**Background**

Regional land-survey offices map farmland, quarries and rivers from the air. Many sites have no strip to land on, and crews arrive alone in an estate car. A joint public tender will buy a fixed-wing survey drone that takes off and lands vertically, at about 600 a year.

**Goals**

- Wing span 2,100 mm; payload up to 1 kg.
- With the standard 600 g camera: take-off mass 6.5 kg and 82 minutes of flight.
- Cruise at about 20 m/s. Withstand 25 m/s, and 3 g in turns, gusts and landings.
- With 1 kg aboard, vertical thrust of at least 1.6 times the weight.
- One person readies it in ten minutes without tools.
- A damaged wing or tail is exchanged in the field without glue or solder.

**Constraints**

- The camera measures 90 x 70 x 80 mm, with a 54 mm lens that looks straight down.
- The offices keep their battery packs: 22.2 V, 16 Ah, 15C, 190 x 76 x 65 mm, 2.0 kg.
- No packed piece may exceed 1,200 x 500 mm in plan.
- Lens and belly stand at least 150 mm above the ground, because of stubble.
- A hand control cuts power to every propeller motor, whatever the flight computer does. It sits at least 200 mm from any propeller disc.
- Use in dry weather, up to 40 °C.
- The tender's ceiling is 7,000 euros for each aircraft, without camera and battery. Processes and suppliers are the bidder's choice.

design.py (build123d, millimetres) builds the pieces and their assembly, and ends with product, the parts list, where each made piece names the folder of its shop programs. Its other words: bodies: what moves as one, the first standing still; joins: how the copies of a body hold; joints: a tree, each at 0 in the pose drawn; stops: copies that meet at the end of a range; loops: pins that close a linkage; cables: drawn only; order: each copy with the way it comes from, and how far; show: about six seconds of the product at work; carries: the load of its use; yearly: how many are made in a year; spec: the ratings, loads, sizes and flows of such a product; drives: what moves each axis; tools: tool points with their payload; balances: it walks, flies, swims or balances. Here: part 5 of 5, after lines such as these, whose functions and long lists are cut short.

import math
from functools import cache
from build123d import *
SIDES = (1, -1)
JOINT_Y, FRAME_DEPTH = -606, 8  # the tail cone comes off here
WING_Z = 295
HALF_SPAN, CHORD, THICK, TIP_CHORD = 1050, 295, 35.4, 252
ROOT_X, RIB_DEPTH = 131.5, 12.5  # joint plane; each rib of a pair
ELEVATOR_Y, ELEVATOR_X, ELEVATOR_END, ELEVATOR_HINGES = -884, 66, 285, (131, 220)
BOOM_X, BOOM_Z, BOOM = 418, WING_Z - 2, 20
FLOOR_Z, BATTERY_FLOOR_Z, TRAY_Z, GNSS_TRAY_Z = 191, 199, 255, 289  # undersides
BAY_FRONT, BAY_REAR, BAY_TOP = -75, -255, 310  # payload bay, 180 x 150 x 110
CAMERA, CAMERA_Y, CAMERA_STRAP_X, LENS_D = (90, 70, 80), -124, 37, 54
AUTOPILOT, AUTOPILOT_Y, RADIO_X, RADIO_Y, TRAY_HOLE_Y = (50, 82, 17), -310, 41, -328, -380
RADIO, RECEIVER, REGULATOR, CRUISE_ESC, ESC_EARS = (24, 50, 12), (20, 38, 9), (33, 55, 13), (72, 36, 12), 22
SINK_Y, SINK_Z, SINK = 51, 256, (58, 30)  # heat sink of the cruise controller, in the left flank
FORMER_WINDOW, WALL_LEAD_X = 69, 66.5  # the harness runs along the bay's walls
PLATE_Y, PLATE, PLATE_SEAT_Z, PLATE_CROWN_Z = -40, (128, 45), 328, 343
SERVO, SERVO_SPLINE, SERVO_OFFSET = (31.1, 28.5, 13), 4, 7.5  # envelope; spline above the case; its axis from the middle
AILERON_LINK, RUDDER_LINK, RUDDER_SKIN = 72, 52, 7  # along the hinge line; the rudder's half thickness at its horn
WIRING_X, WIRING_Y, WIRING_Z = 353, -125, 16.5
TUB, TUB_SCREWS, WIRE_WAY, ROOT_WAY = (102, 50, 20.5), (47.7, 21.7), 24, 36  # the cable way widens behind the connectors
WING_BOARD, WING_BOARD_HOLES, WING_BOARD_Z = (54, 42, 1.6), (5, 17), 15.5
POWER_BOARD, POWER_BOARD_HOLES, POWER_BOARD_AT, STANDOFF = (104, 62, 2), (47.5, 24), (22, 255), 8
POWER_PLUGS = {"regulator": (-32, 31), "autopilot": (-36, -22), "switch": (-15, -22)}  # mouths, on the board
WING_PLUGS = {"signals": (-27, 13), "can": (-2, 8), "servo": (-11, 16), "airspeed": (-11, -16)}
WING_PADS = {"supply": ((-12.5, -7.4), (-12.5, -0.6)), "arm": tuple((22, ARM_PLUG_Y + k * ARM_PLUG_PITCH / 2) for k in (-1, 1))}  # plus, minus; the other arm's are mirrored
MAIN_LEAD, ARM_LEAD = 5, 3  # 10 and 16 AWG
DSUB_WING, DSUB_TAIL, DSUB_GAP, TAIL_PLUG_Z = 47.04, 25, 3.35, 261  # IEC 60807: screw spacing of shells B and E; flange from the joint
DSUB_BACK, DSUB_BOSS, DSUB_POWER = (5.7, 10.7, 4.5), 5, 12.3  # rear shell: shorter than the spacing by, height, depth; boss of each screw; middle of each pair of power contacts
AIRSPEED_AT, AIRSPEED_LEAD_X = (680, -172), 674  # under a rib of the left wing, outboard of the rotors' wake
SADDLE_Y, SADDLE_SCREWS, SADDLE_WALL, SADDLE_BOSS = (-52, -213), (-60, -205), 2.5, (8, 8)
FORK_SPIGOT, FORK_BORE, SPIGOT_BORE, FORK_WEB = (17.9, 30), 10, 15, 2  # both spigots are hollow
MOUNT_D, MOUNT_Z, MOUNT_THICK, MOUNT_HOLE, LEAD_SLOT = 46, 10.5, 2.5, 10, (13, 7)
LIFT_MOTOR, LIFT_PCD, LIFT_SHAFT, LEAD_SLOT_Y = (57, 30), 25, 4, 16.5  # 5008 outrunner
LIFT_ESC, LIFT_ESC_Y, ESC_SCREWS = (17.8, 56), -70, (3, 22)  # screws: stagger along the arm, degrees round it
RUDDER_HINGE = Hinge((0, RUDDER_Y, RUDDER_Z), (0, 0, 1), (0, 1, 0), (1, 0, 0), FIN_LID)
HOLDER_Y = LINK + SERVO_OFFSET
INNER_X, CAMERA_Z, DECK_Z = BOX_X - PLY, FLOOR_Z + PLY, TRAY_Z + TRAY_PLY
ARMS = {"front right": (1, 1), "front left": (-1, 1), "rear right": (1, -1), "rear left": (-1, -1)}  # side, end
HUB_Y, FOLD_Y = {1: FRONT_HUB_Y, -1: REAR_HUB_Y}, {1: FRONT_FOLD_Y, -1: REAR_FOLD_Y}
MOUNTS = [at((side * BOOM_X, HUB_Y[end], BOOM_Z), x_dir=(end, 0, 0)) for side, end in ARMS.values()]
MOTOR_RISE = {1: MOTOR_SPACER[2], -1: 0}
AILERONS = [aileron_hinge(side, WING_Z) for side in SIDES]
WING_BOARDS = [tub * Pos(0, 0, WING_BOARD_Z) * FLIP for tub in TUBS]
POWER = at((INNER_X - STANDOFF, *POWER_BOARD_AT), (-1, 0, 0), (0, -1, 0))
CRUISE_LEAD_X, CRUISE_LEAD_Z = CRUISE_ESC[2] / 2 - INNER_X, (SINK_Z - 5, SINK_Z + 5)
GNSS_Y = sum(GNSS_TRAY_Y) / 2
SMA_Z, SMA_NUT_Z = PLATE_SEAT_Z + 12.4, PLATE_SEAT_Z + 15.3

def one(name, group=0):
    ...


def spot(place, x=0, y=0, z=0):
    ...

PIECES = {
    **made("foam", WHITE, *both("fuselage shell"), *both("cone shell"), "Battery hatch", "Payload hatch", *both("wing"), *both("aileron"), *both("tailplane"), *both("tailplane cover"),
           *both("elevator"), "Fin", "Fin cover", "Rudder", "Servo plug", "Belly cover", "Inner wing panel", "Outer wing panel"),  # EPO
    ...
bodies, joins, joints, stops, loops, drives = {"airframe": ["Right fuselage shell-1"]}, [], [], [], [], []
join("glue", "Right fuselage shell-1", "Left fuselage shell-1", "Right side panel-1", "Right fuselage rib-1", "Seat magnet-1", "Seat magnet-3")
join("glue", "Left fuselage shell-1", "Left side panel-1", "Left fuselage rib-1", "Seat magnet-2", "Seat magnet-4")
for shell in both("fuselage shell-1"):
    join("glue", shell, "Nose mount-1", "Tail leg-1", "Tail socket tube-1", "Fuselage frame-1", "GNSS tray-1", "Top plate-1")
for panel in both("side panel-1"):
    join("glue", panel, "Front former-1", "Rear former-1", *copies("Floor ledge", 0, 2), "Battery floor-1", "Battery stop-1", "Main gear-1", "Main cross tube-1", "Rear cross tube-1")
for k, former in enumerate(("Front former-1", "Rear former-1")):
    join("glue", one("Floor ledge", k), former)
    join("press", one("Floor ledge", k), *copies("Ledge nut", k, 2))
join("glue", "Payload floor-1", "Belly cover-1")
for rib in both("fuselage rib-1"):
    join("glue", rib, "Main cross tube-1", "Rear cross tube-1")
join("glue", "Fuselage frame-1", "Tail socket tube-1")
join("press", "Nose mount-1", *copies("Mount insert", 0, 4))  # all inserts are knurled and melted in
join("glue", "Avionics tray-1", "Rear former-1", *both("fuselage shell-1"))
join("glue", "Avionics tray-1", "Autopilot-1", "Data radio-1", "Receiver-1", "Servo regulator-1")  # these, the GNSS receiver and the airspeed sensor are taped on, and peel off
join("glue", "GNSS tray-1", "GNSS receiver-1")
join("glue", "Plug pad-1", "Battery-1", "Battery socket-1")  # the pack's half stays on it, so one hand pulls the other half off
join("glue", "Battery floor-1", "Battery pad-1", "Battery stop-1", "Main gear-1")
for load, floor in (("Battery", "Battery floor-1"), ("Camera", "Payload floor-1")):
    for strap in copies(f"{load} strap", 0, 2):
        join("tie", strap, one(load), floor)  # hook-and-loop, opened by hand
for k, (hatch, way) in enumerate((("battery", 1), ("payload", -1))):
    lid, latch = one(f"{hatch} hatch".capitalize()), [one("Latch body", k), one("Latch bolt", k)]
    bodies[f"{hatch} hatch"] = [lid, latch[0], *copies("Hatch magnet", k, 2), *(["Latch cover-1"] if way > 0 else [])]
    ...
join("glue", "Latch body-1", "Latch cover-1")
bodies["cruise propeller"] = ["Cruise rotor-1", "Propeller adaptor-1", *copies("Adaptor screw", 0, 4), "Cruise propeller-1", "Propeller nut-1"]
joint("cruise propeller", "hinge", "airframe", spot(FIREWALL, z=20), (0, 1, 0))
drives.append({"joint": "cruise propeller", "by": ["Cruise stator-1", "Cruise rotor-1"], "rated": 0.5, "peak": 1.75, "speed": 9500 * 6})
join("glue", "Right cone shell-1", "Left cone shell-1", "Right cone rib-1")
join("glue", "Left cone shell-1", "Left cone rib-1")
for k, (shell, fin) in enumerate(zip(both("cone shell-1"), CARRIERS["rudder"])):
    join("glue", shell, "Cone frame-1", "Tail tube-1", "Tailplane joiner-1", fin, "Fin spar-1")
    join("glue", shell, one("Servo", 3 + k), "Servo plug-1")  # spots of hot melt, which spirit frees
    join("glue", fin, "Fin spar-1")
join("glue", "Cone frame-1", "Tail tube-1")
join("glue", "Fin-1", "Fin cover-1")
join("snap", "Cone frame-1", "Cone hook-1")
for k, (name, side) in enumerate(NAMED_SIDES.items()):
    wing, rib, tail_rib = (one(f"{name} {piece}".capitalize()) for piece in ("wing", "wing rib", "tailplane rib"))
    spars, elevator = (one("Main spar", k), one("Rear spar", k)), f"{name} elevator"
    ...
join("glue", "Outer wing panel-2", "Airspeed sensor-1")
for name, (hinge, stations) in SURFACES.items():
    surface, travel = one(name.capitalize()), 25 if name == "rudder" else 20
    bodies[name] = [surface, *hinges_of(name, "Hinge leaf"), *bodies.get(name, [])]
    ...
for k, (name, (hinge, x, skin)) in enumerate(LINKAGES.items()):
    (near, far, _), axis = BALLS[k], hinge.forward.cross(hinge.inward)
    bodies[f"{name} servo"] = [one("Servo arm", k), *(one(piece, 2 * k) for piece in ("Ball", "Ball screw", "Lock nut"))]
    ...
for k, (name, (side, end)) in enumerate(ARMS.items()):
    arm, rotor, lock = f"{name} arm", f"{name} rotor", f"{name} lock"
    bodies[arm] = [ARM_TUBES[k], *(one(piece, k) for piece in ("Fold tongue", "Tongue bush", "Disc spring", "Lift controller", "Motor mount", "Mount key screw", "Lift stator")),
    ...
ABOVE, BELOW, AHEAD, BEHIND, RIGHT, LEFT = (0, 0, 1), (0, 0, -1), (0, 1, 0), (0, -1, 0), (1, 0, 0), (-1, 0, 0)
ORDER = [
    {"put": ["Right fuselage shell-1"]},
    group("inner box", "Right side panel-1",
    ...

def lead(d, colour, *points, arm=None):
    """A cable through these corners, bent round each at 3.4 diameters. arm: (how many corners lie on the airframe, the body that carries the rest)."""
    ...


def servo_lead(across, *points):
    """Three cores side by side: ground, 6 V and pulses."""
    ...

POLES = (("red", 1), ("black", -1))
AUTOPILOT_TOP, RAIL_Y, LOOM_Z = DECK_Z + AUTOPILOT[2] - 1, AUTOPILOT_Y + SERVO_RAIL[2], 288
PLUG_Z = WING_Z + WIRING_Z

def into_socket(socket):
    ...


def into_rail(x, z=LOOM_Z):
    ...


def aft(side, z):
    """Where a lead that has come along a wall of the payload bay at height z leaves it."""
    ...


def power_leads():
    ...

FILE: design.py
def signal_leads():
    leads, wall, p = [], WALL_LEAD_X, spot(POWER, *POWER_PLUGS["autopilot"], POWER_BOARD[2] + 4.5)
    for k, side in enumerate(SIDES):
        def from_wing(y, z):
            return (side * (ROOT_X - 12), y, PLUG_Z), (side * wall, y, PLUG_Z), (side * wall, y, z), aft(side, z)
        leads.append(lead(2, "grey", *from_wing(WIRING_Y + 3, 290), *into_socket(4 + k)))
        leads += servo_lead((0.7, 0.7, 0.7), *from_wing(WIRING_Y - 2, 295), *into_rail(side * 16, 292))
        leads.append(lead(2, "grey", (side * RADIO_X, RADIO_Y, DECK_Z + (RECEIVER, RADIO)[k][2]), (side * RADIO_X, RADIO_Y, LOOM_Z), *into_socket(2 + k)))
    esc_end, esc_z, gnss_z = SINK_Y - CRUISE_ESC[0] / 2, SINK_Z + 13, GNSS_TRAY_Z + 7
    return [*leads,
            lead(3, "grey", p, (42, p.Y, p.Z), (42, p.Y, 271), (42, -35, 271), (wall, -68, 282), aft(1, 282), *into_socket(0)),
            lead(2, "grey", (CRUISE_LEAD_X, esc_end, esc_z), (CRUISE_LEAD_X, -20, esc_z), (-wall, -62, 284), aft(-1, 284), *into_rail(-8)),
            lead(2, "grey", (-14, CAMERA_Y - 20, CAMERA_Z + CAMERA[2]), (-14, CAMERA_Y - 20, LOOM_Z), *into_socket(1)),
            lead(2, "grey", (0, GNSS_Y + 22, gnss_z), (0, GNSS_Y + 32, gnss_z), *into_socket(6)),
            lead(2, "black", (0, PLATE_Y, SMA_Z - 12), (0, PLATE_Y, 296.5), (-50, -48, 292), (-wall, -66, 278), (-wall, BAY_REAR - 8, 278), (-RADIO_X, BAY_REAR - 30, DECK_Z + 6),
                 (-RADIO_X, RADIO_Y + RADIO[1] / 2, DECK_Z + 6)),
            lead(3, "grey", *into_rail(8, GNSS_TRAY_Z - 4.5)[::-1], (8, TRAY_HOLE_Y + 8, GNSS_TRAY_Z - 4.5), (8, TRAY_HOLE_Y + 8, DECK_Z + 5), (0, -470, TAIL_PLUG_Z), (0, JOINT_Y + 12, TAIL_PLUG_Z))]


def tail_leads():
    start, servo_end = JOINT_Y - 12, ELEVATOR_Y + SERVO_OFFSET + SERVO[1] / 2
    leads = [core for side in SIDES for core in servo_lead(RIGHT, (side * 6, start, TAIL_PLUG_Z), (side * 6, -640, TAIL_PLUG_Z + 1), (side * 9, -700, 266), (side * 9, -790, 272),
                                                           (side * 9, -842, 275.3), (side * 9, -853, 284), (side * 9, servo_end, 284))]
    end = RUDDER_HINGE.point(RUDDER_LINK - SERVO[0], HOLDER_Y, RUDDER_HINGE.servo_z)
    return [*leads, *servo_lead(RIGHT, (0, start, TAIL_PLUG_Z), (0, -640, TAIL_PLUG_Z + 1), (end.X, -700, 266), (end.X, end.Y, 270), end)]


def wing_leads(k, side):
    def wing(x, y, z):
        return side * x, WIRING_Y + y, WING_Z + z

    def board(name, high, way=1):
        x, y = WING_PLUGS[name]
        return spot(WING_BOARDS[k], x, way * y, WING_BOARD[2] + high)

    def dropped(p, z):
        return p.X, p.Y, WING_Z + z
    edge, leads = WIRING_X - TUB[0] / 2, []
    for colour, pole in POLES:  # each is soldered across a pair of the connector's contacts
        p, y = spot(WING_BOARDS[k], *WING_PADS["supply"][pole < 0], WING_BOARD[2] + MAIN_LEAD / 2), DSUB_POWER * pole * side
        leads.append(lead(MAIN_LEAD, colour, wing(ROOT_X + 12, y, WIRING_Z), wing(165, y, WIRING_Z), wing(210, p.Y - WIRING_Y, 15), wing(edge - 10, p.Y - WIRING_Y, p.Z - WING_Z), p))
    p = board("signals", high=2.2)
    near = math.copysign(9.5, p.Y - WIRING_Y)
    leads.append(lead(3, "grey", wing(ROOT_X + 12, 0, WIRING_Z), wing(170, 0, 20.5), wing(240, near, 20.5), wing(edge - 10, near, 15), wing(edge + 2, near, 14), wing(edge + 14, p.Y - WIRING_Y, p.Z - WING_Z), p))
    p, end = board("servo", high=4.3), AILERONS[k].point(AILERON_LINK - SERVO[0], HOLDER_Y, AILERONS[k].servo_z)
    slit = end.Y - WIRING_Y
    leads += servo_lead(AHEAD, p, dropped(p, 3.5), wing(375, 0, 3.5), wing(390, 0, 5), wing(403, 0, 17), wing(420, slit / 2, 20), wing(432, slit, 15.5), wing(450, slit, 14), wing(590, slit, 8), end)
    if side < 0:
        p = board("airspeed", high=4.3)
        way_out = AIRSPEED_AT[1] - WIRING_Y
        leads.append(lead(1.5, "grey", p, dropped(p, 5.5), wing(375, -4, 5.5), wing(390, -2, 7), wing(403, 0, 19.5), wing(420, slit / 2, 21.8), wing(432, slit, 17), wing(450, slit, 16), wing(570, slit, 12),
                          wing(590, way_out, 10), wing(AIRSPEED_LEAD_X, way_out, 10), wing(AIRSPEED_LEAD_X, way_out, 0)))
    for end in SIDES:
        n = list(ARMS.values()).index((side, end))
        body, way = f"{list(ARMS)[n]} arm", -side * end

        def boom(y, u, w):
            return side * (BOOM_X + u), y, BOOM_Z + w

        def out_along_arm(u, w):
            # these leads lie with 15 mm of slack in the centre boom, which the fold draws out; they are drawn straight
            fold = FOLD_Y[end]
            return (boom(fold - end * (FORK_SPIGOT[1] + 2), u, w), boom(fold + end * 2, u, w), boom(fold + end * 16, u, w), boom(HUB_Y[end] + end * (LIFT_ESC_Y - LIFT_ESC[1] / 2), u, w))
        screw = SADDLE_SCREWS[end < 0]
        for (colour, pole), (_, across) in zip(POLES, WING_PADS["arm"]):  # through the fold they lie one above the other, on the side away from the pivot
            p = spot(WING_BOARDS[k], WING_BOARD[0] / 2, way * across, WING_BOARD[2] + 2)
            y = 0.8 * (p.Y - WIRING_Y)
            leads.append(lead(ARM_LEAD, colour, p, wing(393, p.Y - WIRING_Y, p.Z - WING_Z), wing(403, y, 17.4), wing(BOOM_X + 4 * pole, y, 18.6), boom(WIRING_Y + y, 4 * pole, -3),
                              boom(screw + end * 4, 4 * pole, -1), *out_along_arm(-1.6, 1.6 * pole), arm=(8, body)))
        p = board("can", high=4.3, way=way)
        leads.append(lead(2, "grey", p, dropped(p, 3.5), wing(384, end * 3, 3.5), wing(402, end * 2.2, 16), wing(BOOM_X, end * 2.2, 16), boom(WIRING_Y + end * 2.2, 0, 3), boom(screw - end * 10, 4, 4),
                          boom(screw + end * 4, 4, 4), *out_along_arm(1.4, 0), arm=(10, body)))
        for x in (-3, 0, 3):
            corners_ = [spot(MOUNTS[n], x, y, z) for y, z in ((LIFT_ESC_Y + LIFT_ESC[1] / 2, 0), (LEAD_SLOT_Y, 0), (LEAD_SLOT_Y, MOUNT_Z + MOUNT_THICK + MOTOR_RISE[end]))]
            leads.append(lead(2.6, "black", *corners_, arm=(0, body)))
    return leads


LIFT_ROTORS = [f"{name} rotor" for name in ARMS]

product = {
    "name": "Fixed-wing VTOL survey quadplane, 2100 mm span",
    "yearly": 600,
    "pieces": PIECES,
    "bodies": bodies,
    "joins": joins,
    "joints": joints,
    "stops": stops,
    "loops": loops,
    "drives": drives,
    "tools": [{"on": "Payload floor-1", "at": [0, CAMERA_Y, CAMERA_Z], "payload_kg": 1}],
    "balances": True,

    # Rails
    #   22.2 V: the 6S battery, by a 300 A connector and 6 AWG, into the power board and through its shunts; about 45 A in hover, 206 A at most.
    #      Servo regulator 3 A (fuse 7 A, XT30, 18 AWG) and the 5 V converter hang on it directly, so the autopilot and the controls outlive a stop or a blown motor fuse.
    #   22.2 V, drives: the same, behind the power board's six switching transistors.
    #      Each wing 62 A (fuse 80 A, 10 AWG, two 40 A contacts a pole in the 9W4 connector, wing board); from there each lift controller 31 A
    #      (fuse 40 A, 60 A bullets, 16 AWG) and three phases to its motor. Cruise controller 79 A (fuse 100 A, 10 AWG, 150 A bullets), three phases to its motor.
    #   6 V, 10 A: the servo regulator, into the autopilot's servo rail; from there to both aileron servos and the airspeed sensor (9W4), and three tail servos (DE-9).
    #   5 V, 2 A: the power board's converter (fuse 2 A), to the autopilot with the voltage and current signals; from its keyed sockets to GNSS, data radio, receiver and camera.
    # Signals: CAN through the 9W4 connectors to the four lift controllers and the airspeed sensor; pulses from the rail to the servos and the cruise controller;
    #   coax from the data radio to the aerial. The motors are sensorless and have no brakes.
    # Stop: the latching arming switch under the right wing works the transistors' gates. Released, or with its lead broken, it cuts all five controllers off the battery,
    #   whatever the autopilot does. In flight the radio's motor stop blocks their signals. The battery's connector lies on top of the pack, right under the hatch.
    "cables": [*power_leads(), *signal_leads(), *tail_leads(), *(cable for k, side in enumerate(SIDES) for cable in wing_leads(k, side))],
    "order": ORDER,
    "show": [
        {"move": {"right aileron": 20, "left aileron": -20, "right elevator": -20, "left elevator": -20, "rudder": 25}, "seconds": 0.7},
        {"move": {"right aileron": 0, "left aileron": 0, "right elevator": 0, "left elevator": 0, "rudder": 0}, "seconds": 0.5},
        {"move": {rotor: 1440 for rotor in LIFT_ROTORS}, "seconds": 1.8, "steady": True},
        {"move": {**{rotor: 2520 for rotor in LIFT_ROTORS}, "cruise propeller": 1080, "right elevator": 8, "left elevator": 8}, "seconds": 1.4, "steady": True},
        {"move": {"cruise propeller": 1980, "right aileron": -20, "left aileron": 20, "right elevator": 20, "left elevator": 20, "rudder": -25}, "seconds": 1, "steady": True},
        {"move": {"cruise propeller": 2880, "right aileron": 0, "left aileron": 0, "right elevator": 0, "left elevator": 0, "rudder": 0}, "seconds": 1, "steady": True}],
    "carries": [{"on": ["Payload floor-1"], "newtons": 10}],
    "spec": {
        "size": [2 * HALF_SPAN, None, None],
        "grams": 6500,
        "volts": 22.2, "run_hours": 1.37,
        "loads": [*({"on": one("Motor mount", k), "newtons": 38, "way": [0, 0, 1]} for k in range(4)), {"on": "Nose mount-1", "newtons": 57, "way": [0, 1, 0]}]},
}
